We own machine-tending robots, run them in small machine shops on a per-shift contract and repair them ourselves. We need a mobile manipulator: a six-axis arm on a self-driving base that serves several CNC machines in turn.

1. Volume is 120 robots a year. Aim for a build cost below €45,000 each, and below €100,000 in all for moulds and patterns.
2. It handles parts of up to 3 kg; the first are round blanks of 30 mm diameter. It carries one raw and one finished part, and turns a part over between operations.
3. It sets a part down up to 800 mm beyond its own front edge, 900 to 1,100 mm above the floor.
4. Our tools fit a flange to ISO 9409-1-50-4-M6.
5. With the arm aside, the base is at most 950 mm long and 700 mm wide over everything that sticks out. The loading surface lies 700 to 950 mm high. The van's tail lift takes 230 kg.
6. It travels at 1 m/s, crosses ramps of 5 degrees and turns round within a circle of 1.1 m, arm aside.
7. It works six hours on a charge. Our chargers are for 48 V. It docks by itself and is full again within three hours, also after it has run flat.
8. The shops have oil mist, chips and oily floors. There is no compressed air at the machines, and we may not fix locating hardware to them.
9. People walk past without a fence. ISO 3691-4 and ISO 10218-2 apply.
10. One fitter changes the battery or a drive wheel on site with hand tools, leaving the arm and the deck in place.

The designer's answer:

**Reaching into the machine without tipping**

1. **Arm at the front end.** The arm stands 286 mm ahead of the base's middle, with its shoulder 1,150 mm up. Its links are 428 and 375 mm, the wrist adds 110 and the gripper hangs 146 further ahead. At a part height of 1,100 mm it reaches 909 mm past the front bumper. The same arm in the middle of the deck would reach 623 mm and miss the 800.

2. **Battery at the rear.** The 19.3 kg pack lies behind the axle as counterweight. I estimate that full reach ahead uses 191 of the 328 N m at which the rear castors lift. Sideways, with the tool at 2 m/s, it is 228 of 237 N m, which is thin. To the sides the tool must move slower and stay closer in, by limits still to be worked out and tested. Neither these limits nor the changes still named below are in the model that follows, and all of them hold up its release.

**Staying on the floor**

3. **Two driven wheels at mid-length, four castors.** This base turns on the spot in a circle of about 970 mm. Four mecanum wheels would also do it, but need four drives instead of two, and their rollers would run in chips.

4. **Sprung drive wheels.** At the foot of a 5 degree ramp the floor falls 14 mm away under the axle, so fixed wheels would hang in the air. Each wheel trails on a swing arm with 16 mm of travel each way. The spring gives 415 N × 105/115 = 379 N at the tyre, and the unit's own weight brings that to about 460 N. A torsion bar of wear steel ties both arms, so that the wheels also hold the base up sideways.

5. **Drive torque.** The ramp asks 195 kg × 9.81 × sin 5° = 167 N. Two motors of 23 N m on 100 mm radius give 460 N. Braking unloads the tyres; at a friction of 0.3 they still give 2 × 0.3 × 460 / (1 + 0.3 × 60/115) = 239 N.

**Six joints from two sets of parts**

6. **Own joints, not a bought arm.** The operator repairs the robots, so a joint must open with hand tools and share its spares. J1 to J3 are one size and J4 to J6 another. Each has a hollow strain wave reducer, a frameless motor, two encoders and a brake.

| Axis | Needs | Reducer, rated / peak |
|---|---|---|
| J1 | no weight; limited to 87 N m | 87 / 204 N m |
| J2 | 65 to 85 N m in the cycle, 145 at full reach | 87 / 204 |
| J3 | about 60 N m, forearm level | 87 / 204 |
| J4 | about 20 N m at worst | 22 / 43 |
| J5, J6 | about 12 and 8 N m | 22 / 43 |

   The needs are estimates with 3 kg in the gripper. J2's motor gives 2.4 N m × 100 × 0.65 = 156 N m without end. That is only 8% above an estimated 145, so the arm's weight and the motor's heat in its closed housing must be worked out before release. Full reach exceeds the reducer's rating, so the controller limits the cycle's mean torque.

7. **Brakes that slip.** A pin drops between the points of a star clamped by two friction washers. On J2 and J3 it slips at 2 faces × 0.2 × 320 N × 16 mm × 100 = 205 N m. That holds full reach, but lifting the arm there takes (205 + 145) / 1.04 m = 337 N at the gripper. It isn't shown that a trapped person can do that, so a way to free them must be worked out. J1 has a 120 N spring and slips at 77 N m.

8. **Wires inside.** Tubes of 19 and 12 mm bore run through the joints. 48 V and signals go from board to board, gripped at both ends of each run, with slack for a turn each way. Outside cables would snag in a machine.

9. **Tool clearance.** The flange face lies 74 mm below J6's seam. The tooling rises 80 mm above that face and the wrist's underside is at 83.5, so with the tool hanging down and the forearm level, J6 turns all round with 3.5 mm to spare.

**Finding and holding the part**

10. **Camera on the wrist.** It corrects the robot's position at each machine. Docking cones would need hardware on the machines.

11. **Electric grippers.** There is no air. On oily steel at a friction of 0.15 the wrist gripper holds 2 × 140 N × 0.15 = 42 N, against 30 N. Two nests hold the raw and the finished part, and a rotary gripper on the deck turns it over.

**Metal, mass and tooling money**

12. **Aluminium deck.** The 15.9 mm plate weighs about 19 kg. In steel of the same thickness it would add 36 kg and take the robot past 230 kg.

13. **Sand castings in A356 for foot, housings, elbow and links.** Each housing size is needed 360 times a year. Die-casting tools would eat the tooling budget, and milling from solid would turn most of a solid block into chips.

14. **Few moulds.** Only the joint caps and the elbow cover are injection moulded. The last joint's cap is a small cap with one drilled hole. Base covers are 1.5 mm sheet, cut and rolled without tools of their own; the wheel covers and the lidar slot's floor are vacuum formed.

**Power and people**

15. **48 V, 40 Ah.** 1,920 Wh × 0.95 at an estimated 290 W lasts 6.3 h. The dock gives 15 A, so 38 Ah take 2.5 h. The charge relay's coil is fed from the dock, so a flat robot charges too.

16. **Guarding.** A safety lidar looks out of a slot round the front. Three bumpers, two rear sonars and two stop buttons complete it. The wheels have torque only with the arm drawn in and at rest.

**How the pieces are made**

- Chassis and cabinet frame: S235 plate and tube, welded; holes for covers and deck are tapped afterwards from templates.
- Covers, door, skins: DC01, laser cut, bent or rolled, powder coated.
- Motor carriers, output flanges, shafts: turned; each carrier's bearing and stator seats in one chucking.
- Tool bracket: 6061 plates, milled and screwed.
- Brake stars, friction washers: cut from strip.
- Bought: reducers, motors, bearings, encoders, brake solenoids, wheel drives, castors, battery, controllers, sensors, grippers.

**Order of assembly**

1. Weld and coat chassis and frame; fit castors.
2. Build each drive unit on the bench. A nut on a stud draws its spring down, so the unit goes in without load; then back the nut off.
3. Fit roll bar, battery, lidar, top plate and covers.
4. Bolt on the cabinet, lower in the wired mounting plate, hang the door, then fit deck, station and riser.
5. Build six joints, couple the arm from the foot outward, thread and plug the wires, and close the caps.
6. Fit the tooling, calibrate, test the stops.

**Check against the brief**

- Cost: not costed. Sand castings, few moulds and sheet covers serve it, but the €45,000 and the €100,000 both stay open until pieces, moulds and patterns are priced.
- 3 kg part: at the wrist 42 N against 30 N holds it at rest, but leaves only 0.4 g for acceleration on an oily part; to be tested. The turn-over gripper holds only 2 × 100 N × 0.15 = 30 N on an oily part, so a 3 kg part has no margin there, and it opens to only 35 mm: missed. Both grippers need more force, worked out from their hardest stop, and the turn-over one the wrist's opening; added weight at the wrist loads J2 and J4, which have only about 11 and 2 N m to spare, so their torques must be worked out again. Two nests of 30.4 mm bore take drawn 30 mm blanks: met; hot-rolled ones may measure 30.6 and need a wider bore.
- Reach: met, 909 mm at the worst height.
- Flange: met, four M6 on a 50 mm circle, a 31.5 mm recess and a 6 mm pin hole.
- Size: met, 836 × 606 mm with the key in its switch. Deck height: met, 820 mm.
- Mass: about 195 kg of the tail lift's 230, an estimate; to be added up again with the larger pack and stronger grippers, and to be weighed.
- Speed: met, 1.2 m/s. Ramp: met, 14 of 16 mm travel, though at a friction of 0.3 only 239 - 167 = 72 N is left there for braking, so it goes down at 0.3 m/s, from which it brakes to a stand in 0.3² × 195 / (2 × 72) = 0.12 m. The navigation computer slows it before the ramp, and the safety controller enforces the speed through a safety-rated tilt sensor in the cabinet; to be tested. Turning circle: met, about 970 mm.
- Six hours: 6.3 h with a new pack, to be tested; missed with an aged one. With 80% left, six hours take 290 / 0.95 / 0.8 × 6 = 2,290 Wh: at least a 48 Ah pack, 4 kg heavier, and 20 A at the dock. As the 290 W is an estimate, the draw must be measured first; the bay is full in length and height, so the pack must be denser or the cables beside it must move. 48 V: met. Recharge: 2.5 h at a steady 15 A, without the taper at the end; to be tested, as is the docking.
- Oil and chips: partly missed. The joints are sealed, and the elbow cover lies on a gasket cut from 1 mm rubber. The cabinet's fan blows inward through a filter, as blowing outward it would suck mist in round the door; the filter costs airflow, so the cabinet's heat is to be tested, as is how much fine mist its mat lets through. The base is open below beside its wheels, so the wheel drivers in it need a cover or a sealed type. On an oily floor at a friction of 0.3 the parked tyres hold 920 N × 0.3 × 0.25 m = 69 N m, so J1's 87 can slew the base. The arm's sideways push, 286 mm ahead of the axle, adds to the slewing. With that and the gear's friction counted, J1's drive limit and its brake's slip must both lie well below 69 N m; it will swing more slowly. Both values are still to be worked out, together with the longer way that the arm then takes to stop.
- No air: met, all grippers are electric. No hardware on the machines: none is used, but how closely the camera locates a machine is to be tested.
- Standards: missed until the arm's limits are safety-rated and there is a way to free a trapped person; the rest is to be tested. The arm has no hard stops; the controller keeps its ranges. Safety-rated limits on position and speed, read from the joints' encoders, must back it up, and the drive boards and their link to the safety controller must be built for that.
- Service: met. With both side covers off, the battery slides out at the near side, and a drive wheel comes off by its six screws once the base is jacked up.

design.py (build123d, millimetres) builds the pieces and their assembly, and ends with product, the parts list, where each made piece names the folder of its shop programs. Its other words: bodies: what moves as one, the first standing still; joins: how the copies of a body hold; joints: a tree, each at 0 in the pose drawn; stops: copies that meet at the end of a range; couples: gears, screws, belts and cables; rolls: how it runs on the floor; springs: their two ends; cables: drawn only; order: each copy with the way it comes from, and how far; show: about six seconds of the product at work; along: threaded on before the wire is fixed; slings: cloth or cord fast to two bodies; yearly: how many are made in a year; spec: the ratings, loads, sizes and flows of such a product; drives: what moves each axis; tools: tool points with their payload. Part 1 of 5:

FILE: design.py
"""Mobile manipulator: a differential-drive base, a cabinet and a six-axis arm with a camera and a gripper."""
import math
from collections import defaultdict
from dataclasses import dataclass, replace
from functools import cache
from types import SimpleNamespace as Sizes

from build123d import *


# ------------------------------------------------------------------ stock and standard parts
SKIN, THIN, GAUGE, PLATE = 1.52, 1.9, 2.66, 4.76  # 16, 14 and 12 gauge, 3/16 inch
FIVE_16, THREE_8, HALF_INCH, FIVE_8 = 7.94, 9.53, 12.7, 15.88  # inch plate
PITCH = {2.5: 0.45, 3: 0.5, 4: 0.7, 5: 0.8, 6: 1, 8: 1.25, 10: 1.5, 12: 1.75}
CLEAR = {2.5: 2.9, 3: 3.4, 4: 4.5, 5: 5.5, 6: 6.6, 8: 9}
CAP_HEAD = {2.5: 4.5, 3: 5.5, 4: 7, 5: 8.5, 6: 10, 8: 13}  # ISO 4762
CAP_KEY = {2.5: 2, 3: 2.5, 4: 3, 5: 4, 6: 5, 8: 6}
SMALL_KEY = {3: 2, 4: 2.5, 5: 3}  # ISO 7380 and ISO 10642
COUNTERBORE = {3: 6.5, 4: 8, 5: 9.5, 6: 11, 8: 14.5}
SUNK_HEAD = 2.24  # ISO 10642, in diameters
POINT = 0.3  # height of a 118 degree drill's point, in diameters
LEAD_IN, SLIP, BOND = 0.4, 0.04, 0.06  # chamfer; loose and glued fits, on the diameter
PANEL_HOLE = 22.3  # IEC 60947-5-1

# ------------------------------------------------------------------ base; its pieces have their origin on the floor, under the middle
HALF_LENGTH, HALF_WIDTH, CORNER = 400, 280, 60
CORNER_X, CORNER_Y = HALF_LENGTH - CORNER, HALF_WIDTH - CORNER
INNER_X, INNER_Y = HALF_LENGTH - SKIN, HALF_WIDTH - SKIN
SKIRT_Z, COVER_TOP, COVER_SEAM, SEAM = 29, 289, -151, 2
SLOT_LIP, SLOT_FLOOR, SLOT_TOP, SLOT_END, SLOT_SEAM = 166, 182, 235, -164, 182
NOTCH_FOOT, NOTCH_HEAD, NOTCH_TOP = 60, 43, 255
LIDAR_X, LIDAR_Z, LIDAR_SIDE, LIDAR_BODY, LIDAR_TOP, LIDAR_HOLES = -330, 132, 100, 52, 100, 70
LIDAR_WINDOW = Sizes(half=60, front=-388, back=-272)
APRON = Sizes(half=75, ledge=25, ledge_half=230, gap=0.5)
BRACKET = Sizes(half=55, foot=82, screw_y=71, screw_x=35)
LENS = Sizes(low=56, high=76, leg=80, slant=8, lap=5, t=3)
BUMPER = Sizes(high=55, proud=18, cap=28, rear=140)
ARCH = Sizes(z=118, r=122, face_r=103, proud=18, foot_r=119.5, flange=128, t=3, blend=3)
STOP = Sizes(x=288, z=252, w=50, h=46, deep=22)
FLAP = Sizes(x=178, z=253, w=52, h=54, screws=42, deep=16, lap=5, room=40, floor=3, socket=16)
KEY_X, START_X, RELEASE_Z = 170, 215, 205  # far side
SENSOR = Sizes(d=18, l=34, y=200, sonar_z=200, dock_z=150)  # in the rear face
LIP = Sizes(screw_y=63, half=72, h=12)
LAP = Sizes(h=12, draft=3, glue=0.5, gap=LIP.half + 2)  # the slot floor's skirt, bonded inside the front cover with polyurethane
DOCK = Sizes(y=45, z=160, w=40, h=60, t=10, screws=44, hole=12)
END_SCREW_Y, LOW_SCREW_Z, HIGH_SCREW_Z = 128, 64, 272
TAB = Sizes(x=-246, w=16, low=52)
FLOOR_Z, FLOOR_END_HALF, FLOOR_MID_HALF, FLOOR_MID = 32, 134, 192, 200
FLOOR_TOP = FLOOR_Z + PLATE
FRONT_WEB, REAR_WEB, WEB_FLANGE, WEB_SCREW = SLOT_END, 133, 35, 26
WEB_TOP_HALF, WEB_TOP_SCREWS, REAR_FLANGE_TOP = 255, (-225, -75, 75, 225), 200
PLATE_R, SHEET_R, DECK_INSET = 6, 2, 6  # inside bend radii; room for the lenses
WEB_HOLE, WEB_HOLE_Z = 40, 150  # cable way
CEILING = Sizes(gap=0.1, flange=24, tab=60, screw_y=150, screw_z=222)
TOP_Z = 282
BASE_TOP = TOP_Z + THREE_8
TOP_INSET = 3
TOP_PORTS = {"front": (-106, 0), "near": (260, -190), "far": (260, 190)}  # cable ways
TOP_PORT, LAMP_HOLE, LAMP_WAY, LEAD_HOLE, BUMPER_LEAD = 40, 20, (245, 250), 6, (200, 43)
PILLAR = Sizes(d=20, x=376, y=165, middle_x=-72, middle_y=85)
CASTOR = Sizes(x=324, y=204, d=75, w=25, h=100, plate=(77, 67), holes=(61.5, 51.5), t=2.5, trail=30, hub=32, race=50)
CASTOR_DECK_TOP = CASTOR.h + FIVE_16
WHEEL = Sizes(d=200, w=50, y=250, rim=170, web=10, pcd=56, screws=6, pilot=40)
AXLE_Z = WHEEL.d / 2
GEARMOTOR = Sizes(d=90, flange=120, flange_t=10, pcd=106, screws=6, gear=60, side=80, length=175, hub=72, pilot=80)
# Each drive wheel trails on a sprung arm, with 460 N on its tyre. The pivot lies low, so that braking unloads the wheel.
SWING = Sizes(x=-115, z=60, y=214, inner=105, eye=22, rim=64, tube=30, bush=18, bush_l=17, flange=24, flange_t=1, play=0.25)
PIVOT = Sizes(d=16, l=120, m=12, thread=18, head=24, head_h=11, key=8)  # ISO 7379
SPRING = Sizes(x=-84, y=178, z=165, d=48, wire=5, coils=6, free=99, seat=3, spigot=7, hole=26, bore=23, lug=26)  # 13.1 N/mm, 415 N as fitted
GUIDE = Sizes(flange=74, t=5, pcd=62, stop=28, l=49)
TIE = Sizes(m=10, l=100, engaged=18, washer=30, washer_t=2.5, gap=17)  # a stud through the spring; its nut starts on the free spring
# A torsion bar ties the two arms: they rise and fall together, but one against the other only at 150 N/mm, so the drive wheels hold the base up sideways.
# The bar carries no more than one spring's load, 75 N m at 330 MPa, for then the other arm comes with it.
ROLL_BAR = Sizes(x=-97, y=130, end=40, w=24, waist=12.7, blend=30, screws=20, play=3, lap=7)
WEB_BACK = FRONT_WEB + PLATE
SPRING_FITTED = SPRING.x - WEB_BACK - GUIDE.t - SPRING.seat
DRIVER = Sizes(y=100, z=170, w=75, h=120, t=30)
BATTERY = Sizes(x=253, l=220, w=320, h=160, ear=25, ear_l=150, screws=(120, 348))  # between the rear bulkhead and the pillars

# ------------------------------------------------------------------ cabinet and deck
DECK_TOP = 820
DECK_Z = DECK_TOP - FIVE_8
SKIN_Z, SKIN_TOP, SKIN_END = 293, 803.5, 325
TUBE, TUBE_WALL, TUBE_R, FRAME_BUSH = 30, 4, 4, 16
RAIL_Y, CROSS_X = 239, 368
POST_X, RAIL_Z = SKIN_END + SKIN + TUBE / 2, DECK_Z - TUBE / 2
FLANGE_END = RAIL_Y - 13
POST_MID = (BASE_TOP + DECK_Z - TUBE) / 2
SKIN_SCREWS, PLATE_SCREWS, SILL_SCREWS = (-200, -30, 30, 200), (-130, 130), (-150, 150)
DECK_SIDE_SCREWS, DECK_END_SCREWS = (-302, -101, 101, 302), (-164, 164)
DOOR = Sizes(half=323, low=BASE_TOP + 1, high=801.5, flange=14, pivot_x=-307, pivot_y=-272, pin=5)
DOOR_PIVOT = Sizes(d=DOOR.pin, l=10, m=4, thread=8, head=9, head_h=4, key=2.5)
LOCK = Sizes(x=241, z=547, w=32, h=92, proud=3, barrel_z=524, barrel=19, deep=18, screw_z=575, tongue=45, tongue_w=20)
TONGUE_Y = LOCK.deep + 0.5 - HALF_WIDTH
KEEPER = Sizes(edge=266, half=42, r=3, play=0.2, screws=SKIN_SCREWS[1:3])
FAR_PANEL = Sizes(half=323, screw_x=307, screws=(-215, 0, 215), play=3, angle=32, angle_half=240, r=3)  # slots and a gap of 2 take up what the welded frame strays
FAN = Sizes(x=200, z=722, side=92, holes=82.5, t=25)  # blows inward
FILTER = Sizes(side=98, t=12, base=2.5)  # "base" is what its screws clamp
VENT = Sizes(x=-200, w=6, pitch=11, count=7, length=70, outlet=130)
MOUNT = Sizes(half=350, low=345, high=675, step=110, top=757, y=RAIL_Y - TUBE / 2 - PLATE, rail_z=410, rail=620, rail_screws=(-295, 0, 295))
WALL_UNITS = {  # x, z, width, height, depth; 100 over the rail's units leave room for two booted RJ45 plugs
    "Arm controller": (-190, 650, 235, 177, 47), "Navigation computer": (65, 625, 170, 126, 55), "Braking clamp": (245, 590, 70, 126, 40),
    "Tilt sensor": (180, 600, 40, 60, 35)}
RAIL_UNITS = {  # x, width, height, depth
    "Router": (-285, 35, 100, 80), "PLC": (-218, 90, 90, 70), "Safety controller": (-124, 90, 100, 110), "Converter": (-55, 40, 124, 113),
    "Main relay": (-22, 18, 85, 65), "Terminal row": (47, 110, 50, 70), "Contactor": (130, 45, 78, 85), "Charge relay": (222, 35, 85, 65),
    "Breaker": (260, 36, 85, 70), "Control breaker": (288, 18, 85, 70)}
ANTENNA = Sizes(x=-200, z=765, d=46, h=15, stud=12)
CONTACTOR_PITCH, EAR, EAR_T = 50, 12, 2
DIN = Sizes(w=35, back=27, h=7.5, t=1)  # EN 60715 TH35
BUFFER = Sizes(x=290, d=15)
STRAP = Sizes(x=0, d=2, eye=10, t=1, reach=16, bend=8, opens=120)  # stops the door before its edge meets the skin
NEST = Sizes(xs=(-100, 63), d=80, t=2.5, body=50, sunk=15, play=0.4, lead=1.5, step=46, pcd=65, screws=3)
STAND = Sizes(x=148, y=-152, l=128, w=52, t=8, post_l=114, post_w=24, h=60, screws=(112, 40), bolts=(-38, 38), way=10)
STATION = Sizes(x0=104, x1=330, y0=46, y1=264, cut=108, h=68, flange=14, port=(215, 110), port_d=30, socket_y=119, socket_z=17, socket=12)
MODULE = Sizes(x=250, y=190, w=100, h=70, t=35)
ARM_X, DECK_PORT = -286, 60
RISER = Sizes(h=180, d=110, wall=5, flange=170, t=15, seat=2, slot_w=46, slot_l=70, slot_z=94, screws=8, sunk=8.5)
GLAND = Sizes(m=20, pitch=1.5, thread=8, flats=25, hexagon=6.5, h=27, bore=13.8, cable=10)  # EN 62444, in the riser's head
FOOT_PCD, FOOT_PIN, FOOT_PIN_R = 132, 6, 74

# ------------------------------------------------------------------ arm
# A coupling: a spigot in a socket
LARGE_NECK = Sizes(name="Large", d=117, band=13, spigot=106, deep=12, bore=90, m=4, screw=10, pin=3, pin_l=10)
MIDDLE_NECK = Sizes(name="Middle", d=90, band=11, spigot=80, deep=10, bore=69, m=3, screw=8, pin=2.5, pin_l=8)
SMALL_NECK = Sizes(name="Small", d=85, band=11, spigot=75, deep=10, bore=64, m=3, screw=8, pin=2.5, pin_l=8)
NECK_SCREWS, BAND_T, SUNK = 8, 1.5, 0.3

# A joint: z runs from its moving seam to the cap, and the side neck points along x. "gear" has the sizes of the stock hollow strain wave units 25 and 17 with the narrow flange.
LARGE = Sizes(
    name="Large", neck=LARGE_NECK, mouth=119, belly=122, belly_z=76, crown=110, crown_r=6, length=153, out=68, branch=77, blend=7,
    rim_z=107, slant=21, wall=4, groove=88, rebate=Sizes(d=113, x=-1.3, z=80),
    gear=Sizes(d=110, t=9, seat=21, body=90, end=48.5, face=76, bore=29, nose=35, hub=42, hub_end=54.5, pcd=102, m=4, screw=20, screws=12,
               out_pcd=57, out_m=4, out_screw=12, out_screws=12, in_pcd=35.5, in_m=3, in_screw=30, ratio=100),
    motor=Sizes(amps=18, d=85, stack=23, ends=5.5, gap_d=63, bore=51, rim=2.2, lead=2.9),  # leads of 2.5 mm2
    plug=Sizes(name="MR60", amps=30, l=20.5, w=8.2, h=29, pitch=6.2, hole=3),
    bearing=(30, 42), bearing_z=86, cup=94, can=90, cup_flange=4, ring=12, tube=22, tube_bore=19, shaft_bore=24, tail=28,
    clutch=Sizes(d=36, newtons=320), clip=Sizes(t=1.5, groove=26.6, lug=4.7, back=3.2, gap=4.2),  # slips at 2 N m, which is 205 at the joint; DIN 471
    star=Sizes(root=21, pin=30), rings=(40, 36), post_r=38, reader=(15, 31), plate=88, board=92, lead_r=35)
SMALL = Sizes(
    name="Small", neck=SMALL_NECK, mouth=88, belly=89, belly_z=45, crown=83, crown_r=4, length=140, out=54, branch=56, blend=10,
    rim_z=84, slant=25, wall=3.5, groove=44, rebate=Sizes(d=82.2, x=-0.5, z=59),
    gear=Sizes(d=80, t=7, seat=20, body=64, end=48.5, face=54, bore=19, nose=24, hub=32, hub_end=55.5, pcd=74, m=3, screw=16, screws=12,
               out_pcd=40, out_m=3, out_screw=10, out_screws=12, in_pcd=25.5, in_m=3, in_screw=16, ratio=80),
    motor=Sizes(amps=5.5, d=60, stack=10, ends=4.5, gap_d=43, bore=33, rim=1.8, lead=1.8),  # leads of 0.75 mm2
    plug=Sizes(name="MR30", amps=15, l=12.5, w=5.3, h=20, pitch=3.5, hole=1.7),
    bearing=(20, 32), bearing_z=73, cup=68, can=65, cup_flange=3, ring=9, tube=14, tube_bore=12, shaft_bore=15, tail=18,
    clutch=Sizes(d=25, newtons=100), clip=Sizes(t=1.2, groove=17, lug=3.9, back=2.4, gap=3.6),  # slips at 0.43 N m, which is 34 at the joint; DIN 471
    star=Sizes(root=16, pin=22), rings=(30, 26), post_r=27, reader=(10.5, 24.5), plate=65, board=70, lead_r=25)
SEAM_GAP, SEAL_W, SEAL_H, PILOT, FACE_STEP, BEARING_W, AIR_GAP, FLAT = 0.5, 5, 5, 2, 1, 7, 0.6, 0.7
INPUT = Sizes(screws=6, thread=4.5, engaged=4, relief=4)  # the rotor shaft's screws in the reducer, and the groove for their heads
O_RING = Sizes(cord=2.5, room=2.05, groove=3)  # squeezed 18%, its groove filled to 80%
GASKET = Sizes(t=2.5, inset=0.5, w=2)  # foam, squeezed 28%
BEARING_FIT, BUSH_H = 0.015, 3
CLUTCH = Sizes(washer=0.91, spring=1.5, h=7.5)  # bronze on hardened strip, friction 0.2
J1_CLUTCH = 120  # newtons: J1 carries no weight, and its brake slips at 77 N m; on an oily floor the tyres slip first
BRAKE = Sizes(pin=4, collar=7, collar_h=3, lift=0.4, guide=4.3, guided=3, nose=8, nose_l=6.5, pitch=0.75)
BRAKE_STROKE = THIN + BRAKE.lift
BUS = Sizes(out=10.5, signal=11, back=-13.6, mouth=-0.5, end=8, w=10, h=5.2, pitch=5, hole=1.9, signal_plug=(4.25, 10.75, 7.3), wire=2.4, lead=2.5, row=2.6)  # XT30 and JST GH
GRIP = Sizes(stem=11, collar=5.5, sleeve=7, lip=1.5, flare=9, gap=1)  # holds the wires in a board's bore
CABLE_TIE = Sizes(w=2.5, t=1.1, head=(4.8, 4.6, 3.8), under=6)  # "under" the motor carrier's end
SPLITTER = Sizes(l=18, w=16, h=11, ear=5, ear_t=3, screws=26)
HEAT = Sizes(r=24.5, w=10, l=36, pad=2, gap=1.5, screws=26)  # under the transistors of the large boards, the pad squeezed 25%
BEND = 3.2  # of a cable, in its diameters
PLATE_POST, BOARD_POST, CAP_POST = 18, 15, 10
POST_ANGLE, BRAKE_ANGLE, LEAD_ANGLE, RING_H, READER_T, BOARD_T = 60, 120, 240, 6, 4, 1.6
CAP_WALL, CAP_WELL, CAP_GAP, DRAFT, CAST_R = 2.4, 6.6, 1.8, 1, 2.5
RIB = Sizes(count=12, w=1.2, deep=3.5, reach=4, play=0.15, draft=0.6)  # they centre a cap in its housing
for size in (LARGE, SMALL):  # the stack behind the motor
    size.seat = size.gear.seat + size.cup_flange
    size.stator_z = size.gear.hub_end + 2
    size.hub_end = size.stator_z + size.motor.stack
    size.hub_back = size.gear.hub_end + size.gear.in_screw - INPUT.engaged
    size.cup_end = size.bearing_z + BEARING_W + 2
    size.star_z = size.cup_end + CLUTCH.washer
    size.clip_z = size.star_z + THIN + CLUTCH.washer + CLUTCH.spring
    size.plate_z = size.cup_end + PLATE_POST
    size.plate_top = size.plate_z + GAUGE
    size.board_z = size.plate_top + BOARD_POST
    size.board_top = size.board_z + BOARD_T
    size.board_bore = size.tube + 2
    size.boss_z = size.board_top + CAP_POST

TEACH = Sizes(d=32, h=1.2, lead_r=12.5, lead_angle=60, hole=6)  # the key on the last cap frees the arm for leading by hand
FOOT = Sizes(h=82, rim=168, rim_h=8, lip=1.5, wall=6, floor=10, spot=1.5, scoop=8, flare=38, sweep=68, wing=26, room=136)
FOOT_LUG = Sizes(r=72, d=28, h=6)  # inside the foot's rim: its sole shuts the driver's holes in the riser's head
FOOT_ROWS = (  # height, diameter, and how far the middle lies to the rear, where the bell is fuller
    (8, 165, 0), (13, 157, 0.5), (20, 151, 2), (29, 146, 4.5), (39, 141, 6), (49, 136, 6), (59, 129, 4), (69, 119, 0))
ELBOW = Sizes(out=60, branch=76, end=108, half=52, full=3.2, wall=4.5, web=6, window=56, screw_r=35)
ELBOW_COVER = Sizes(h=10, panel=37, recess=4.5, panel_t=2, boss=8.5, gasket=1)
UPPER_ARM, FOREARM = 428, 375
FLANGE_FACE = 74  # long enough for the tooling to pass under the wrist
UPPER_LINK = Sizes(near=LARGE_NECK, far=LARGE_NECK, length=UPPER_ARM - 2 * LARGE.branch, waist=81, waist_at=0.5)
FOREARM_LINK = Sizes(near=MIDDLE_NECK, far=SMALL_NECK, length=FOREARM - ELBOW.branch - SMALL.branch, waist=66, waist_at=0.55)
LINK_CORE = Sizes(wall=4.5, ring=3, ramp=12, r=6)  # from a shoulder: where the spigot's bore ends, and where the even wall begins
FLANGE = Sizes(spigot=63, spigot_h=6.5, recess=31.5, recess_h=6.2, pcd=50, room=FLANGE_FACE - 16, socket_z=24 - FLANGE_FACE, socket_angle=10)  # ISO 9409-1-50-4-M6
LEAN, DROOP = 11.5, 6.5

# ------------------------------------------------------------------ wrist tooling, from the middle of the flange face
TOOL = Sizes(half=46, back=40, wall_x=-62, top_z=64, nose=-102, ridge=-45, cheek_top=75, arm_low=55, holes=((-38, 24, 40), (2, 10, 22)),
             grip=(-146, -52), ear=64, neck_r=12, cable_z=24, cable_hole=34, pilot=16, pilot_h=5, base_screws=(-52, -30, 32), wall_screws=(12, 52), top_screws=(-94, -72), r=4)
STAY = Sizes(x0=-54, x1=-6, root_x=10, root_y=25, screws=(-41, -8), dowels=(-20, 3), row=36, end_screws=(-44, -27))  # under the bracket, out to the camera
CAMERA = Sizes(x=-80, y=174, side=44, foot=-12, top=54, lid=7, front=16, seam=0.8, fins=6, fin_pitch=5.5, boss=28, boss_h=7, socket=14, socket_h=8,
               lens=32, screws=30, light=92, light_bore=50, light_h=24, light_screws=36)
CAMERA_PLATE = Sizes(x0=-108, x1=-18, step_x=-96, step_z=48, high=80, holes=((-68, 69, 9), (-86, 62, 4), (-46, 58, 4)))
CAMERA_FACE, LIGHT_TOP = CAMERA.y + CAMERA.side / 2, -THREE_8 - FIVE_16
GRIPPER = Sizes(side=58, r=18, length=90, box=(64, 50, 10, 76), pcd=40, guide=25, pad=52, pad_w=20, stroke=20, jaw_z=90, side_screw=12)
TURNER = Sizes(side=56, wide=74, chamfer=15, length=134, box=(46, 50, 0, 76), head=48, guide=14, pad=20, pad_w=10, stroke=8, jaw_z=158,
               holes_z=84, lid_screws=(40, 46), side_screw=15)
JAW_W, JAW_H, JAW_SCREWS, PINION = 20, 10, 11, 5.8
FINGER = Sizes(t=6, knee=28, end=56, tip=32, tip_t=11, tip_l=14)
BLADE = Sizes(t=6, w=32, end=110, pad=7, pad_l=30, holes=(22, 22))
PAD = Sizes(w=18, l=10, t=1.5, from_tip=7)
BLANK = 30  # the work's diameter
PIN = Sizes(at=(-15, 186), d=14, h=90, m=6)

UP, DOWN = (0, 0, 1), (0, 0, -1)
FLIP = Rot(180, 0, 0)


def sin(angle):
    return math.sin(math.radians(angle))


def cos(angle):
    return math.cos(math.radians(angle))


def tan(angle):
    return math.tan(math.radians(angle))


# ================================================================== places and features
def at(x, y, z, way=UP, x_dir=None):
    return (Plane((x, y, z), x_dir=x_dir, z_dir=way) if x_dir else Plane((x, y, z), z_dir=way)).location


def circle_of(r, count, z=0, start=0, way=UP):
    return [at(r * cos(a), r * sin(a), z, way, (1, 0, 0)) for a in (start + 360 * k / count for k in range(count))]


def spokes(r, count, z, start=0):
    return [at(r * cos(a), r * sin(a), z, (cos(a), sin(a), 0), UP) for a in (start + 360 * k / count for k in range(count))]


def corners(dx, dy):
    return [(sx * dx / 2, sy * dy / 2) for sx in (-1, 1) for sy in (-1, 1)]


def lifted(places, by):
    return [p * Pos(0, 0, by) for p in places]


def turned_over(places, through):
    """The same holes, seen from the other face of a wall."""
    return [p * Pos(0, 0, -through) * FLIP for p in places]


def within(frame, places):
    return [frame * p for p in places]


def block(x0, x1, y0, y1, z0, z1, r=0, mode=Mode.ADD):
    with BuildSketch(Plane.XY.offset(min(z0, z1))) as plan:
        with Locations(((x0 + x1) / 2, (y0 + y1) / 2)):
            RectangleRounded(abs(x1 - x0), abs(y1 - y0), r) if r else Rectangle(abs(x1 - x0), abs(y1 - y0))
    extrude(plan.sketch, abs(z1 - z0), mode=mode)


def rod(d, z0, z1, *places, mode=Mode.ADD):
    with Locations(*[p * Pos(0, 0, (z0 + z1) / 2) for p in places or [Pos()]]):
        Cylinder(d / 2, abs(z1 - z0), mode=mode)


def prism(points, z0, z1, plane=Plane.XY, mode=Mode.ADD):
    extrude(plane.offset(z0) * Face(Wire.make_polygon(points)), z1 - z0, dir=plane.z_dir, mode=mode)


def half_section(profile):
    return Face(Wire.make_polygon([(d / 2, 0, z) for d, z in profile]))


def spin(profile, mode=Mode.ADD):
    """Revolves a list of (diameter, z)."""
    revolve(half_section(profile), Axis.Z, mode=mode)


def broken(profile, by=LEAD_IN):
    """The profile with a chamfer on each square outside corner."""
    points, out = [Vector(d / 2, z) for d, z in profile], []
    sense = sum(a.cross(b).Z for a, b in zip(points, points[1:] + points[:1]))
    for a, p, b in zip(points[-1:] + points, points, points[1:] + points[:1]):
        u, v = (p - a).normalized(), (b - p).normalized()
        square = abs(u.dot(v)) < 0.3 and u.cross(v).Z * sense > 0 and p.X > 0 and min((p - a).length, (b - p).length) > 2.2 * by
        out += [p - u * by, p + v * by] if square else [p]
    return [(round(2 * p.X, 3), round(p.Y, 3)) for p in out]


def sleeve(d, bore, z0, z1):
    return [(bore, z0), (d, z0), (d, z1), (bore, z1)]


def turned(profile, holes=()):
    with BuildPart() as piece:
        spin(profile)
        drill(holes)
    return piece.part


@dataclass(frozen=True)
class Bore:
    """A drilled hole; the z of its place points out of the metal."""
    place: Location
    d: float
    depth: float
    through: bool = False
    tap: float = 0
    tap_depth: float = 0
    sink: float = 0
    counter: float = 0
    counter_depth: float = 0
    ream: bool = False
    pitch: float = 0


def tapped(places, m, depth, through=False, fine=0):
    pitch = fine or PITCH[m]
    return [Bore(p, round(m - pitch + 0.001, 1), depth if through else depth + 3 * pitch, through, m, depth, pitch=pitch) for p in places]


def drilled(places, d, depth):
    return [Bore(p, d, depth, True) for p in places]


def cleared(places, m, depth):
    return drilled(places, CLEAR[m], depth)


def countersunk(places, m, depth, below=0.0):
    return [replace(h, sink=SUNK_HEAD * m + 2 * below) for h in cleared(places, m, depth)]


def counterbored(places, m, depth, counter_depth):
    return [replace(h, counter=COUNTERBORE[m], counter_depth=counter_depth) for h in cleared(places, m, depth)]


def reamed(places, d, depth, through=False):
    return [Bore(p, d, depth, through, ream=True) for p in places]


def drill(holes):
    cutters = []
    for h in holes:
        end = -h.depth - 0.3 * h.through
        if h.sink:
            mouth = [(h.sink, 0.3), (h.sink, 0), (h.d, (h.d - h.sink) / 2)]
        elif h.counter:
            mouth = [(h.counter, 0.3), (h.counter, -h.counter_depth), (h.d, -h.counter_depth)]
        elif h.tap and not h.through:
            mouth = [(h.tap, 0.3), (h.tap, -h.tap_depth), (h.d, -h.tap_depth)]
        else:
            mouth = [(h.tap or h.d, 0.3)]
        foot = [(mouth[-1][0], end), (0, end if h.through else end - POINT * h.d)]
        cutters.append(h.place * Solid.revolve(half_section([(0, 0.3), *mouth, *foot]), 360, Axis.Z))
    if cutters:
        add(cutters, mode=Mode.SUBTRACT)


# ------------------------------------------------------------------ sheet metal
@dataclass(frozen=True)
class Fold:
    """A bend about the line from start to end, the middle of its allowance; what lies to its right is folded."""
    start: tuple
    end: tuple
    angle: float
    radius: float


@dataclass(frozen=True)
class Sheet:
    """A flat blank, its folds, the plane of its underside in the piece, the holes that are drilled after folding, and those left until after welding."""
    blank: Sketch
    t: float
    plane: Plane
    folds: tuple = ()
    holes: tuple = ()
    base: tuple = (0, 0)
    late: tuple = ()


def k_factor(radius, t):
    return 0.38 if radius <= t else 0.43 if radius <= 3 * t else 0.5


def allowance(radius, t, angle=90):
    return math.radians(abs(angle)) * (radius + k_factor(radius, t) * t)


def flange(outside, leg, radius, t):
    """For a square flange whose outer face lies at `outside` and which is `leg` high over all: its bend line and its edge in the flat."""
    start = outside - radius - t
    return start + allowance(radius, t) / 2, start + allowance(radius, t) + leg - radius - t


def across_x(x, y0, y1, angle, radius, side=1):
    """A fold along y that turns what lies beyond x, on that side."""
    return Fold((x, y0), (x, y1), angle, radius) if side > 0 else Fold((x, y1), (x, y0), angle, radius)


def across_y(y, x0, x1, angle, radius, side=1):
    return Fold((x1, y), (x0, y), angle, radius) if side > 0 else Fold((x0, y), (x1, y), angle, radius)


def patch(x0, x1, y0, y1, r=0, mode=Mode.ADD):
    with Locations(((x0 + x1) / 2, (y0 + y1) / 2)):
        RectangleRounded(abs(x1 - x0), abs(y1 - y0), r, mode=mode) if r else Rectangle(abs(x1 - x0), abs(y1 - y0), mode=mode)


def outline(points, mode=Mode.ADD):
    area = sum(a[0] * b[1] - a[1] * b[0] for a, b in zip(points, points[1:] + points[:1]))
    Polygon(*(points if area > 0 else points[::-1]), align=None, mode=mode)


def pierce(points, d):
    with Locations(*points):
        Circle(d / 2, mode=Mode.SUBTRACT)


def folded(sheet):
    t, blank, zones = sheet.t, sheet.blank.faces()[0], []
    for fold in sheet.folds:
        a, b, width = Vector(fold.start), Vector(fold.end), allowance(fold.radius, t, fold.angle)
        along = (b - a).normalized()
        frame = Plane(a, x_dir=along.cross(Vector(UP)), z_dir=UP).location * Pos(-width / 2, 0)
        zones.append((fold, frame, width, frame * Pos(width / 2, (b - a).length / 2) * Face.make_rect(width, (b - a).length)))
    flats = Compound([blank]).cut(*[z[3] for z in zones]).faces() if zones else [blank]
    todo, solids = [(min(flats, key=lambda f: f.distance_to(Vector(sheet.base))), sheet.plane.location)], []
    left = [f for f in flats if f is not todo[0][0]]
    while todo:
        flat, place = todo.pop()
        solids.append(place * Solid.extrude(flat, (0, 0, t)))
        for fold, frame, width, zone in [z for z in zones if flat.distance_to(z[1] * Edge.make_line((0, 1), (0, z[3].area / z[2] - 1))) < 0.001]:
            zones = [z for z in zones if z[0] is not fold]
            pivot = Axis((0, 0, t + fold.radius if fold.angle > 0 else -fold.radius), (0, -1 if fold.angle > 0 else 1, 0))
            for strip in (Compound([blank]) & zone).faces():
                box = (frame.inverse() * strip).bounding_box()
                section = Face(Wire.make_polygon([(0, box.min.Y, 0), (0, box.max.Y, 0), (0, box.max.Y, t), (0, box.min.Y, t)]))
                solids.append(place * frame * Solid.revolve(section, abs(fold.angle), pivot))
            onward = place * frame * Pos(pivot.position) * Rot(0, -fold.angle, 0) * Pos(-pivot.position) * Pos(-width, 0) * frame.inverse()
            for x, lies in ((0, place), (width, onward)):
                beside = [f for f in left if f.distance_to(frame * Edge.make_line((x, 1), (x, zone.area / width - 1))) < 0.001]
                left = [f for f in left if all(f is not g for g in beside)]
                todo += [(f, lies) for f in beside]
    with BuildPart() as piece:
        add(solids)
        drill([*sheet.holes, *sheet.late])
    return piece.part


# ================================================================== standard parts
def hexagon(flats, z0, z1, mode=Mode.ADD):
    with BuildSketch(Plane.XY.offset(z0)) as section:
        RegularPolygon(flats / 2, 6, major_radius=False)
    extrude(section.sketch, z1 - z0, mode=mode)


def hex_socket(key, top, depth):
    hexagon(key, top - depth, top, Mode.SUBTRACT)


def shank(m, length):
    return [(0, -length), (0.78 * m, -length), (m, 0.12 * m - length)]


def make_cap_screw(m, length):
    with BuildPart() as screw:
        spin([*shank(m, length), (m, 0), (CAP_HEAD[m], 0), (CAP_HEAD[m], 0.9 * m), (CAP_HEAD[m] - 0.2 * m, m), (0, m)])
        hex_socket(CAP_KEY[m], m, 0.55 * m)
    return screw.part


def make_button_screw(m, length):
    with BuildPart() as screw:
        spin([*shank(m, length), (m, 0), (1.9 * m, 0), (1.9 * m, 0.08 * m), (1.6 * m, 0.33 * m), (0.85 * m, 0.55 * m), (0, 0.55 * m)])
        hex_socket(SMALL_KEY[m], 0.55 * m, 0.35 * m)
    return screw.part


def make_sunk_screw(m, length):
    with BuildPart() as screw:
        spin([*shank(m, length), (m, (1 - SUNK_HEAD) * m / 2), (SUNK_HEAD * m, 0), (0, 0)])
        hex_socket(SMALL_KEY[m], 0, 0.42 * m)
    return screw.part


def make_set_screw(m, length):
    with BuildPart() as screw:
        spin([*shank(m, length), (m, 0), (0, 0)])
        hex_socket(m / 2, 0, m / 2)
    return screw.part


def make_threaded_rod(m, length):
    return turned([*shank(m, length), (m, 0), (0, 0)])


def make_lock_nut():
    """ISO 7040 M10."""
    with BuildPart() as nut:
        hexagon(16, 0, 8.4)
        spin([(0, 8.4), (15, 8.4), (15, 10.3), (12.8, 11.4), (0, 11.4)])
        rod(10, 0, 11.4, mode=Mode.SUBTRACT)
    return nut.part


def make_dowel(d, length):
    return turned(broken(sleeve(d, 0, 0, length), d / 10))


def make_standoff(length):
    with BuildPart() as standoff:
        hexagon(5.5, 0, length)
        spin([*shank(3, 6), (3, 0), (0, 0)])
        rod(3, length - 6, length, mode=Mode.SUBTRACT)
    return standoff.part


def make_ring(d, bore, height):
    return turned(sleeve(d, bore, 0, height))


def make_shoulder_screw(s):
    """z = 0 is the shoulder's end."""
    neck, top = s.m - 1.4 * PITCH[s.m], s.l + s.head_h
    with BuildPart() as screw:
        spin([*shank(s.m, s.thread), (s.m, -2), (neck, -2), (neck, 0), (s.d, 0), (s.d, s.l), (s.head, s.l), (s.head, top - 0.4), (s.head - 0.8, top), (0, top)])
        hex_socket(s.key, top, s.head_h / 2)
    return screw.part


def make_grommet(hole, bore, panel, flange_d, lip):
    """z = 0 is the panel's outer face."""
    return turned(broken([(bore, lip), (flange_d, lip), (flange_d, 0), (hole, 0), (hole, -panel), (flange_d, -panel), (flange_d, -panel - lip), (bore, -panel - lip)]))


def make_gland():
    """z = 0 is the face that it is screwed into."""
    g = GLAND
    with BuildPart() as gland:
        spin([*shank(g.m, g.thread), (g.m, 0), (g.flats - 1, 0), (g.flats - 1, 0.75 * g.h), (g.bore + 2, g.h), (0, g.h)])
        hexagon(g.flats, 0, g.hexagon)
        hexagon(g.flats, g.hexagon + 1, 0.64 * g.h)
        spin([(0, -g.thread), (g.bore, -g.thread), (g.bore, g.h / 2), (g.cable + 0.2, g.h / 2), (g.cable + 0.2, g.h), (0, g.h)], Mode.SUBTRACT)
    return gland.part


def make_cable_tie(d, wires=0):
    """Closed round a barrel of diameter d, with its head at -x; `wires` lie side by side under it at +x."""
    t, (along, wide, high) = CABLE_TIE.t, CABLE_TIE.head
    with BuildPart() as tie:
        for more, mode in ((t, Mode.ADD), (0, Mode.SUBTRACT)):
            r = d / 2 + more
            rod(2 * r, -CABLE_TIE.w / 2, CABLE_TIE.w / 2, mode=mode)
            if wires:
                x, y = r + BUS.row, wires * BUS.row / 2 + more / 3
                leaves = math.degrees(math.atan2(y, x) + math.acos(r / math.hypot(x, y)))
                half = [(r * cos(leaves), r * sin(leaves)), (x, y)]
                prism([(0, 0), *half, *[(u, -v) for u, v in half[::-1]]], -CABLE_TIE.w / 2, CABLE_TIE.w / 2, mode=mode)
        block(-d / 2 - high, -d / 2, -along / 2, along / 2, -CABLE_TIE.w / 2, wide - CABLE_TIE.w / 2, 0.8)
    return tie.part


def make_insert():
    return turned(sleeve(4, 3, -4, 0))


def sockets(places, m, depth):
    """Tapped holes of a bought unit."""
    rod(m, -depth, 0, *places, mode=Mode.SUBTRACT)


# ================================================================== arm: couplings
# A coupling's frame lies in its seam, z pointing out of the socket.
def neck_screws(neck, r):
    return spokes(r, NECK_SCREWS, -neck.band / 2, 180 / NECK_SCREWS)


def neck_pin(neck, way=UP):
    return [at((neck.spigot + neck.bore) / 4, 0, -neck.deep, way)]


def socket_holes(neck, frame=Pos()):
    r = neck.d / 2 - BAND_T
    return (countersunk(within(frame, neck_screws(neck, r)), neck.m, r - neck.spigot / 2, SUNK)
            + reamed(within(frame, neck_pin(neck)), neck.pin + 0.03, 2 * neck.pin))


def spigot_holes(neck, frame=Pos(), solid=False):
    wall = (neck.spigot - neck.bore) / 2
    return (tapped(within(frame, neck_screws(neck, (neck.spigot - SLIP) / 2)), neck.m, wall + 0.5 * solid, not solid)
            + reamed(within(frame, neck_pin(neck, DOWN)), neck.pin - 0.02, 2 * neck.pin + 1))


def socket_profile(neck, z=0):
    """From the socket's floor over its mouth to the foot of the band."""
    seat = neck.d - 2 * BAND_T
    return [(neck.bore, z - neck.deep), (neck.spigot, z - neck.deep), (neck.spigot, z), (seat, z), (seat, z - neck.band)]


def socket(neck, frame):
    """Adds the band's seat to a casting and bores the socket."""
    rod(neck.d - 2 * BAND_T, -neck.band - 1, 0, frame)
    bore = [(0, -neck.deep), (neck.spigot, -neck.deep), (neck.spigot, -LEAD_IN), (neck.spigot + 2 * LEAD_IN, 0), (0, 0)]
    add(frame * Solid.revolve(half_section(bore), 360, Axis.Z), mode=Mode.SUBTRACT)


def band_sheet(neck):
    radius = neck.d / 2 - BAND_T
    length = allowance(radius, BAND_T, 359)
    with BuildSketch() as blank:
        patch(0, length, 0, neck.band - 0.4)
    return Sheet(blank.sketch, BAND_T, Plane((neck.d / 2, 0, -0.2), x_dir=(0, 1, 0), z_dir=(-1, 0, 0)),
                 (across_x(length / 2, 0, neck.band - 0.4, 359, radius),), base=(0, neck.band / 2))


def make_band(neck):
    with BuildPart() as band:
        revolve(half_section(sleeve(neck.d, neck.d - 2 * BAND_T, 0.2 - neck.band, -0.2)), Axis.Z, 359)
    return band.part


def blended_neck(radius_at, r, top, z, reach):
    """A neck of radius r along x, ending at x = top, that flares into a barrel about z."""
    rows = [[] for _ in range(7)]
    for a in range(0, 360, 10):
        spread = (abs(sin(a) / (radius_at(z) - 0.2)) ** 3 + abs(cos(a) / (r + reach)) ** 3) ** (-1 / 3)
        crease, foot = [Vector(math.sqrt(max(radius_at(z + s * cos(a)) ** 2 - (s * sin(a)) ** 2, 1)), s * sin(a), z + s * cos(a)) for s in (r, spread)]
        rim = Vector(top, crease.Y, crease.Z)
        for row, t in zip(rows, (0, 0.2, 0.4, 0.6, 0.8, 1)):
            row.append(rim * (1 - t) ** 2 + crease * 2 * t * (1 - t) + foot * t * t)
        rows[-1].append(Vector(-10, 0.8 * foot.Y, z + 0.8 * (foot.Z - z)))
    wires = [Wire([Edge.make_spline(row, periodic=True, parameters=list(range(37)))]) for row in rows]
    return Solid(Shell([Face(wires[0]), *Shell.make_loft(wires[:-1]).faces(), *Shell.make_loft(wires[-2:], ruled=True).faces(), Face(wires[-1])])).fix()


# ================================================================== arm: housing and cap
def skin_radius(j, z):
    end, d = (0, j.mouth) if z < j.belly_z else (j.length, j.crown)
    return (j.belly - (j.belly - d) * ((z - j.belly_z) / (end - j.belly_z)) ** 2) / 2


def barrel(j, z0, z1, less=0.0, edge=0.0, foot=0.0):
    """The joint's skin from z0 to z1, or the room `less` inside it."""
    points = [(skin_radius(j, z) - less, z) for z in (z0 + (z1 - z0) * k / 8 for k in range(9))]
    with BuildPart() as body:
        with BuildSketch(Plane.YZ) as section:
            with BuildLine():
                Spline(*points)
                Polyline(points[-1], (0, z1), (0, z0), points[0])
            make_face()
            for end, r in ((-1, edge), (0, foot)):
                if r:
                    fillet(section.vertices().group_by(Axis.Y)[end].sort_by(Axis.X)[-1], r)
        revolve(axis=Axis.Z)
    return body.part.rotate(Axis.Z, 90)


def rim_plane(j, above=0.0):
    return Plane((0, 0, j.rim_z), x_dir=(cos(j.slant), 0, sin(j.slant)), z_dir=(-sin(j.slant), 0, cos(j.slant))).offset(above)


def side_neck(j):
    return at(j.branch, 0, j.out, (1, 0, 0), (0, 1, 0))


@cache
def housing_skin(size):
    j = JOINT[size]
    with BuildPart() as skin:
        add(barrel(j, SEAM_GAP, j.length))
        add(blended_neck(lambda z: skin_radius(j, z) - 0.9, j.neck.d / 2, j.branch - j.neck.band, j.out, j.blend))
    return skin.part


def housing_hollow(j):
    return barrel(j, j.seat + j.ring, j.length, j.wall, foot=CAST_R - 0.5)


def housing_room(j):
    """The cored room behind the screw ring, and the way to it from the side neck."""
    floor = j.seat + j.ring
    with BuildPart() as way:
        rod(j.neck.bore, -j.branch, 0, side_neck(j))
        block(-1, j.branch + 1, -j.belly, j.belly, 0, floor + 1, mode=Mode.SUBTRACT)
    with BuildPart() as room:
        add([housing_hollow(j), way.part])
    return room.part


def gear_screws(j, z):
    return circle_of(j.gear.pcd / 2, j.gear.screws, z, 180 / j.gear.screws, DOWN)


def seal_d(j):
    return j.gear.d + 1.2


def seal_land(j):
    """The step of the output flange on which the seal glides."""
    return j.gear.d + 1 - 2 * SEAL_H


def housing_bores(j):
    """Seal seat, room for the gear's flange, and the carrier's seat."""
    step, floor = SEAM_GAP + SEAL_W + 0.5, j.seat + j.ring
    return [(0, 0), (seal_d(j) + 0.8, 0), (seal_d(j), SEAM_GAP + 1), (seal_d(j), step), (j.gear.d + 0.4, step), (j.gear.d + 0.4, j.seat),
            (j.cup + 2 * LEAD_IN, j.seat), (j.cup, j.seat + LEAD_IN), (j.cup, floor + 0.5), (0, floor + 0.5)]


def housing_holes(j):
    return tapped(gear_screws(j, j.seat), j.gear.m, j.ring, True) + socket_holes(j.neck, side_neck(j))


def make_housing(j):
    with BuildPart() as housing:
        add(housing_skin(j.name))
        split(bisect_by=rim_plane(j), keep=Keep.BOTTOM)
        socket(j.neck, side_neck(j))
        add(housing_room(j), mode=Mode.SUBTRACT)
        spin(housing_bores(j), Mode.SUBTRACT)
        rod(j.rebate.d, j.rebate.z, j.length, Pos(j.rebate.x, 0), mode=Mode.SUBTRACT)  # for the cap's ribs
        drill(housing_holes(j))
    return housing.part


def posts(j, z, way=UP):
    return circle_of(j.post_r, 3, z, POST_ANGLE, way)


def cap_bosses(j):
    taper = 2 * tan(DRAFT) * (j.length - j.boss_z)
    boss = [(0, j.boss_z), (CAP_WELL + 3, j.boss_z), (CAP_WELL + 3 + taper, j.length - 1), (0, j.length - 1)]
    return [p * Solid.revolve(half_section(boss), 360, Axis.Z) for p in posts(j, 0)]


def cap_recesses(j):
    """The screw wells and the ring in the crown."""
    floor, taper = j.boss_z + 2, 2 * tan(DRAFT) * (j.length - j.boss_z)
    well = [(0, j.boss_z), (CLEAR[3], j.boss_z), (CLEAR[3], floor), (CAP_WELL, floor), (CAP_WELL + taper, j.length + 1), (0, j.length + 1)]
    ring = [(j.groove - 0.8, j.length - 0.7), (j.groove + 0.8, j.length - 0.7), (j.groove + 2.4, j.length + 1), (j.groove - 2.4, j.length + 1)]
    return [p * Solid.revolve(half_section(well), 360, Axis.Z) for p in posts(j, 0)] + [Solid.revolve(half_section(ring), 360, Axis.Z)]


def cap_skin(j):
    return barrel(j, j.belly_z, j.length, edge=j.crown_r)


def cap_room(j):
    return barrel(j, j.belly_z, j.length - CAP_WALL, CAP_WALL, j.crown_r - CAP_WALL)


def cap_ribs(j):
    """Their tips stand in the housing's rebate, which takes a push on the cap."""
    ribs, inside, r = [], barrel(j, j.rebate.z - RIB.reach, j.length - 1, 1, j.crown_r), j.rebate.d / 2 - RIB.play
    for angle in (360 * (k + 0.5) / RIB.count for k in range(RIB.count)):
        rim = j.rim_z + (j.rebate.x + r * cos(angle)) * tan(j.slant)
        tip, ledge = rim - RIB.reach, rim + 2 * CAP_GAP
        lean = (j.length - tip) * tan(RIB.draft)
        with BuildPart() as rib:
            prism([(r - RIB.deep, tip), (r - 1, tip), (r - 0.1, tip + 1.5), (r, ledge), (j.belly, ledge), (j.belly, j.length), (r - RIB.deep - lean, j.length)], -5, 5, Plane.XZ)
            prism([(-RIB.w / 2, tip), (RIB.w / 2, tip), (RIB.w / 2 + lean, j.length), (-RIB.w / 2 - lean, j.length)], 0, j.belly, Plane.YZ, Mode.INTERSECT)
        ribs.append(Pos(j.rebate.x, 0) * Rot(0, 0, angle) * rib.part & inside)
    return ribs


def make_cap(j):
    with BuildPart() as cap:
        add(cap_skin(j))
        add(cap_room(j), mode=Mode.SUBTRACT)
        split(bisect_by=rim_plane(j, CAP_GAP), keep=Keep.TOP)
        add(cap_bosses(j) + cap_ribs(j))
        add(cap_recesses(j), mode=Mode.SUBTRACT)
    return cap.part


def gasket_sheet(j):
    """An ellipse, as the slanted rim cuts the skin."""
    low, high = (skin_radius(j, j.rim_z + side * j.belly / 2 * tan(j.slant)) / cos(j.slant) for side in (-1, 1))
    along, across = (low + high) / 2 - GASKET.inset, skin_radius(j, j.rim_z) - GASKET.inset
    with BuildSketch() as blank, Locations(((high - low) / 2 + CAP_GAP / 2 * tan(j.slant), 0)):
        Ellipse(along, across)
        Ellipse(along - GASKET.w, across - GASKET.w, mode=Mode.SUBTRACT)
    return Sheet(blank.sketch, GASKET.t, Plane.XY, base=(0, across - 1))


def teach_lead(z):
    return circle_of(TEACH.lead_r, 1, z, TEACH.lead_angle)


def wrist_cap_holes():
    return drilled(teach_lead(SMALL.length), TEACH.hole, CAP_WALL)

def make_wrist_cap():
    with BuildPart() as cap:
        add(make_cap(SMALL))
        drill(wrist_cap_holes())
    return cap.part


def make_teach_key():
    return turned(broken(sleeve(TEACH.d, 0, SMALL.length, SMALL.length + TEACH.h)))


# ================================================================== arm: joint core
def output_screws(j, z):
    return circle_of(j.gear.out_pcd / 2, j.gear.out_screws, z, 0, DOWN)


def input_screws(j, z):
    return circle_of(j.gear.in_pcd / 2, INPUT.screws, z, 30)


def make_gear_case(j):
    g = j.gear
    with BuildPart() as case:
        spin([(g.face + 0.6, FACE_STEP), (g.body - 1, FACE_STEP), (g.body, FACE_STEP + 0.5), (g.body, g.seat - g.t), (g.d, g.seat - g.t), (g.d, g.seat), (g.body - SLIP, g.seat),
              (g.body - SLIP, g.end - 0.8), (g.body - 1.6, g.end), (g.nose + 0.6, g.end), (g.nose + 0.6, 18), (g.face + 0.6, 18)])
        drill(cleared(gear_screws(j, g.seat - g.t), g.m, g.t))
    return case.part


def make_gear_output(j):
    g = j.gear
    with BuildPart() as disc:
        spin(broken(sleeve(g.face, g.nose + 0.6, 0, 17.7), 0.3))
        sockets(output_screws(j, 0), g.out_m, 1.5 * g.out_m)
    return disc.part


def make_gear_input(j):
    g = j.gear
    with BuildPart() as shaft:
        spin([(g.bore, -FACE_STEP), (g.nose, -FACE_STEP), (g.nose, g.end + 0.3), (g.hub, g.end + 0.3), (g.hub, g.hub_end - 0.5), (g.hub - 1, g.hub_end), (g.bore, g.hub_end)])
        sockets(input_screws(j, g.hub_end), g.in_m, INPUT.thread)
    return shaft.part


def make_stator_stack(j):
    m = j.motor
    with BuildPart() as stack:
        spin(sleeve(m.d, m.gap_d, j.stator_z, j.hub_end))
        with Locations((0, 0, j.stator_z + m.stack / 2)), PolarLocations(m.gap_d / 2, 18):
            Box(2.4, 1.2, m.stack, mode=Mode.SUBTRACT)  # slot mouths
    return stack.part


def make_stator_windings(j):
    m = j.motor
    with BuildPart() as windings:
        for z in (j.stator_z - m.ends, j.hub_end):
            spin(broken(sleeve(m.d - 2 * m.rim, m.gap_d + 2.6, z, z + m.ends), 1))
        for z in (j.stator_z - m.ends, j.hub_end + m.ends):
            with Locations((0, 0, z)), PolarLocations((m.d + m.gap_d) / 4, 18, 10):
                Box(m.d / 4, 1, 1.5 * m.ends, mode=Mode.SUBTRACT)  # between the coils
    return windings.part


def make_rotor(j):
    m = j.motor
    with BuildPart() as rotor:
        spin(sleeve(m.gap_d - 2 * AIR_GAP, m.bore, j.gear.hub_end, j.hub_end + 2))
        with Locations((0, 0, j.stator_z + m.stack / 2)), PolarLocations(m.gap_d / 2 - AIR_GAP, 20):
            Box(4, 0.5, m.stack + 4, mode=Mode.SUBTRACT)  # between the magnets
    return rotor.part


def make_bearing_ring(j, outer):
    (bore, d), z = j.bearing, j.bearing_z
    middle = (bore + d) / 2
    with BuildPart() as ring:
        spin(broken(sleeve(d, middle - 1.4, z, z + BEARING_W) if outer else sleeve(middle - 1.8, bore, z, z + BEARING_W), 0.3))
    return ring.part


def carrier_profile(j):
    g, m, d = j.gear, j.motor, j.bearing[1] + BOND / 2
    lip, windings, top = d - 3, m.d - 2.4, j.bearing_z + BEARING_W
    return broken([(g.body, g.seat), (g.d, g.seat), (g.d, j.seat), (j.cup - 0.3, j.seat), (j.cup - 0.3, g.end + 3), (j.can, g.end + 5), (j.can, j.cup_end),
                   (lip, j.cup_end), (lip, top), (d, top), (d, j.bearing_z + 0.5), (windings, j.bearing_z + 0.5), (windings, j.hub_end), (m.d + BOND, j.hub_end),
                   (m.d + BOND, g.end + 1.5), (g.body, g.end + 0.5)], 0.3)


def lead_place(j, z):
    """Where the motor's leads rise; y runs along its plug."""
    return Rot(0, 0, LEAD_ANGLE) * Pos(j.lead_r, 0, z)


def lead_slot(j):
    """The motor's plug passes through it."""
    return lead_place(j, 0) * SlotOverall(j.plug.l + 3, j.plug.w + 1.5, 90, mode=Mode.PRIVATE)


def carrier_holes(j):
    wall = j.cup_end - j.bearing_z - 0.5
    return (cleared(gear_screws(j, j.gear.seat), j.gear.m, j.cup_flange) + tapped(posts(j, j.cup_end), 3, wall, True)
            + drilled(circle_of(j.star.pin, 1, j.cup_end, BRAKE_ANGLE), BRAKE.guide, wall))


def make_carrier(j):
    slot = Pos(0, 0, j.bearing_z) * lead_slot(j)
    with BuildPart() as carrier:
        spin(carrier_profile(j))
        extrude(slot, j.cup_end - j.bearing_z, mode=Mode.SUBTRACT)
        drill(carrier_holes(j))
    return carrier.part


def rotor_shaft_end(j):
    return j.cup_end + CLUTCH.h + RING_H + 0.3


def rotor_shaft_profile(j, grinding=0.0):
    g, hub, seat, tail = j.gear, j.motor.bore - BOND, j.bearing[0] + BEARING_FIT + grinding, j.tail - SLIP
    front, end = g.hub_end - PILOT, rotor_shaft_end(j)
    return broken([(g.hub + SLIP, front), (hub + 3, front), (hub + 3, g.hub_end), (hub, g.hub_end), (hub, j.hub_back), (seat, j.hub_back),
                   (seat, j.cup_end), (tail, j.cup_end), (tail, end), (j.shaft_bore, end), (j.shaft_bore, g.hub_end), (g.hub + SLIP, g.hub_end)], 0.3)


def rotor_shaft_grooves(j):
    """Diameter, start and width: room for the screws' heads, and the circlip's groove."""
    return [(j.bearing[0] - 1, j.hub_back, INPUT.relief), (j.clip.groove, j.clip_z - 0.1, j.clip.t + 0.1)]


def rotor_shaft_holes(j):
    return cleared(turned_over(input_screws(j, j.gear.hub_end), 0), j.gear.in_m, j.hub_back - j.gear.hub_end)


def make_rotor_shaft(j):
    with BuildPart() as shaft:
        spin(rotor_shaft_profile(j))
        for d, z, width in rotor_shaft_grooves(j):
            spin(sleeve(j.bearing[0] + 1, d, z, z + width), Mode.SUBTRACT)
        block(-j.tail, FLAT - j.tail / 2, -j.tail, j.tail, j.cup_end, j.plate_z, mode=Mode.SUBTRACT)  # drives the friction washers
        drill(rotor_shaft_holes(j))
    return shaft.part


def star_sheet(j):
    """Free on the shaft, and held only by the friction washers; its points pass the brake pin's stem and meet its collar."""
    tip = j.star.pin - BRAKE.guide / 2 - 0.3
    with BuildSketch() as blank:
        Circle(j.star.root)
        with PolarLocations(tip / 2, 6, 30):
            Rectangle(tip, 6)
        Circle(tip, mode=Mode.INTERSECT)
        Circle(j.tail / 2 + 0.1, mode=Mode.SUBTRACT)
    return Sheet(blank.sketch, THIN, Plane.XY.offset(j.star_z), base=(j.star.root - 1, 0))


def friction_washer_sheet(j):
    with BuildSketch() as blank:
        Circle(j.clutch.d / 2)
        with BuildSketch(mode=Mode.SUBTRACT):
            Circle(j.tail / 2 + 0.05)
            patch(-j.tail, FLAT - j.tail / 2 - 0.05, -j.tail, j.tail, mode=Mode.SUBTRACT)
    return Sheet(blank.sketch, CLUTCH.washer, Plane.XY, base=(j.clutch.d / 2 - 1, 0))


def make_wave_spring(j):
    return make_ring(j.clutch.d - 1, j.tail + 0.5, CLUTCH.spring)


def make_circlip(j):
    c, inner = j.clip, j.clip.groove / 2
    with BuildPart() as clip:
        with BuildSketch():
            with Locations((0, 0.2 * c.back)):
                Circle(inner + 0.8 * c.back)
            patch(-c.gap / 2 - 4, c.gap / 2 + 4, -inner - c.lug, -0.6 * inner)
            Circle(inner + c.lug, mode=Mode.INTERSECT)
            Circle(inner, mode=Mode.SUBTRACT)
            patch(-c.gap / 2, c.gap / 2, -2 * inner, 0, mode=Mode.SUBTRACT)
            pierce([(side * (c.gap / 2 + 2), -inner - c.lug / 3) for side in (-1, 1)], 2)
        extrude(amount=c.t)
    return clip.part


def encoder_ring_z(j, output):
    return j.plate_top + READER_T + 0.5 if output else j.cup_end + CLUTCH.h


def ring_screw(j, output, r):
    return spokes(r, 1, encoder_ring_z(j, output) + RING_H / 2, 180)


def make_encoder_ring(j, output):
    d, bore, z = j.rings[output], j.tube + SLIP if output else j.tail, encoder_ring_z(j, output)
    with BuildPart() as ring:
        spin(broken(sleeve(d, bore, z, z + RING_H), 0.3))
        sockets(ring_screw(j, output, d / 2), 3, (d - bore) / 2 + 1)
    return ring.part


def reader_screws(j, z):
    return [at(j.reader[1] - 4.5, y, z) for y in (-5, 5)]


def make_reader(j, output):
    z = j.plate_top if output else j.plate_z - READER_T
    with BuildPart() as reader:
        block(*j.reader, -8.5, 8.5, z, z + READER_T, 1.5)
        sockets(reader_screws(j, z + READER_T), CLEAR[2.5] if output else 2.5, READER_T)
    return reader.part


def solenoid_place(j):
    return circle_of(j.star.pin, 1, j.plate_top, BRAKE_ANGLE)


def support_d(j):
    return j.tube + 3


def heat_screws(z):
    return [at(0, side * HEAT.screws / 2, z, DOWN) for side in (-1, 1)]


HEAT_PLACE, HEAT_H = Rot(0, 0, LEAD_ANGLE) * Pos(HEAT.r, 0, LARGE.plate_top), BOARD_POST - HEAT.gap


def encoder_plate_sheet(j):
    notch = j.plug.l / 2 + 5.5
    with BuildSketch() as blank:
        Circle(j.plate / 2)
        patch(j.reader[1], j.plate, -j.plate, j.plate, mode=Mode.SUBTRACT)  # the readers' leads pass here
        with Locations(Rot(0, 0, LEAD_ANGLE)):
            patch(j.lead_r - j.plug.w / 2 - 1, j.plate, -notch, notch, 2, Mode.SUBTRACT)  # for the motor's plug
        for places, d in ((posts(j, 0), CLEAR[3]), (reader_screws(j, 0), CLEAR[2.5])):
            pierce(places, d)
        if j is LARGE:
            pierce([tuple(p.position)[:2] for p in within(HEAT_PLACE, heat_screws(0))], CLEAR[3])
    holes = reamed([at(0, 0, j.plate_top)], support_d(j), GAUGE, True) + tapped(solenoid_place(j), BRAKE.nose, GAUGE, True, BRAKE.pitch)
    return Sheet(blank.sketch, GAUGE, Plane.XY.offset(j.plate_z), holes=holes, base=(-j.post_r + 5, 0))


def heat_block_holes():
    return tapped(heat_screws(0), 3, 7)


def make_heat_block(height, holes=()):
    """The block that leads the bridge's heat to the encoder plate, or the pad on it."""
    with BuildPart() as bar:
        block(-HEAT.w / 2, HEAT.w / 2, -HEAT.l / 2, HEAT.l / 2, 0, height)
        drill(holes)
    return bar.part


def support_profile(j):
    """Its collar is shut in between the plate and the output ring."""
    top, d = j.plate_top, support_d(j) + 0.08
    return broken([(j.tube + 0.2, j.plate_z - 2), (d, j.plate_z - 2), (d, top), (d + 2.5, top), (d + 2.5, top + READER_T), (j.tube + 0.2, top + READER_T)], 0.3)


def make_solenoid():
    b, bore = BRAKE, BRAKE.pin + 0.1
    return turned([(bore, -b.nose_l), (b.nose, -b.nose_l), (b.nose, 0), (13, 0), (13, 11.5), (12, 12), (0, 12), (0, 8), (bore, 8)])


def make_brake_pin():
    """Borne at both ends, in the solenoid and in the motor carrier."""
    b, carrier = BRAKE, -GAUGE - PLATE_POST
    tip, collar = carrier - b.guided, carrier + CLUTCH.washer + BRAKE_STROKE
    return turned(broken([(0, tip), (b.pin, tip), (b.pin, collar), (b.collar, collar), (b.collar, collar + b.collar_h), (b.pin, collar + b.collar_h), (b.pin, 7.9), (0, 7.9)], 0.2))


def output_flange_profile(j):
    n, g, d = j.neck, j.gear, j.neck.spigot - SLIP
    seat, top, rim, nose = j.tube + BOND, SEAM_GAP + SEAL_W + 1, FACE_STEP - 0.2, -FACE_STEP - 0.5
    return broken([(j.tube + 4, -n.deep), (d, -n.deep), (d, 0), (seal_land(j), 0), (seal_land(j), top), (g.body + 2, top), (g.body + 2, rim), (g.face + SLIP, rim), (g.face + SLIP, 0),
                   (g.nose + 2, 0), (g.nose + 2, nose), (seat, nose), (seat, BUSH_H - n.deep), (j.tube + 4, BUSH_H - n.deep)])


def output_flange_holes(j):
    return counterbored(output_screws(j, -j.neck.deep), j.gear.out_m, j.neck.deep, j.gear.out_m + 1) + spigot_holes(j.neck, solid=True)


def make_output_flange(j):
    return turned(output_flange_profile(j), output_flange_holes(j))


def cable_bush_profile(j):
    """Lines the flange's mouth, where the wires bend; the plugs pass through it."""
    front, d = -j.neck.deep, j.tube + 4.08
    return [(j.tube_bore + 3, front), (d, front), (d, front + BUSH_H), (j.tube_bore, front + BUSH_H), (j.tube_bore, front + 1.5)]


def output_tube_span(j):
    return BUSH_H - j.neck.deep, j.board_z - GRIP.lip - GRIP.gap


def make_output_tube(j):
    return turned(sleeve(j.tube, j.tube_bore, *output_tube_span(j)))


SEAL_Z = SEAM_GAP + 0.5 + SEAL_W / 2


def seal_profile(j):
    """A glide ring: the O-ring in its groove grips the housing and presses it on the output flange."""
    d, bore, floor = seal_d(j) - 0.3, seal_land(j), seal_d(j) - 2 * O_RING.room
    half = [(bore, SEAL_W / 2), (d, SEAL_W / 2), (d, O_RING.groove / 2), (floor, O_RING.groove / 2)]
    return [(across, SEAL_Z - z) for across, z in half] + [(across, SEAL_Z + z) for across, z in half[::-1]]


def o_ring_bore(j):
    return math.floor(seal_d(j) - 2 * O_RING.room)


def make_o_ring(j):
    with BuildPart() as ring:
        Torus((o_ring_bore(j) + O_RING.cord) / 2, O_RING.cord / 2)
    return ring.part


BOARD_HOLE, BOARD_TURN = 3.2, Rot(0, 0, LEAD_ANGLE - 270)
BUS_ANGLES = {"neck": 0, "tube": BRAKE_ANGLE}


def bus_r(j):
    return j.board_bore / 2 + BUS.out
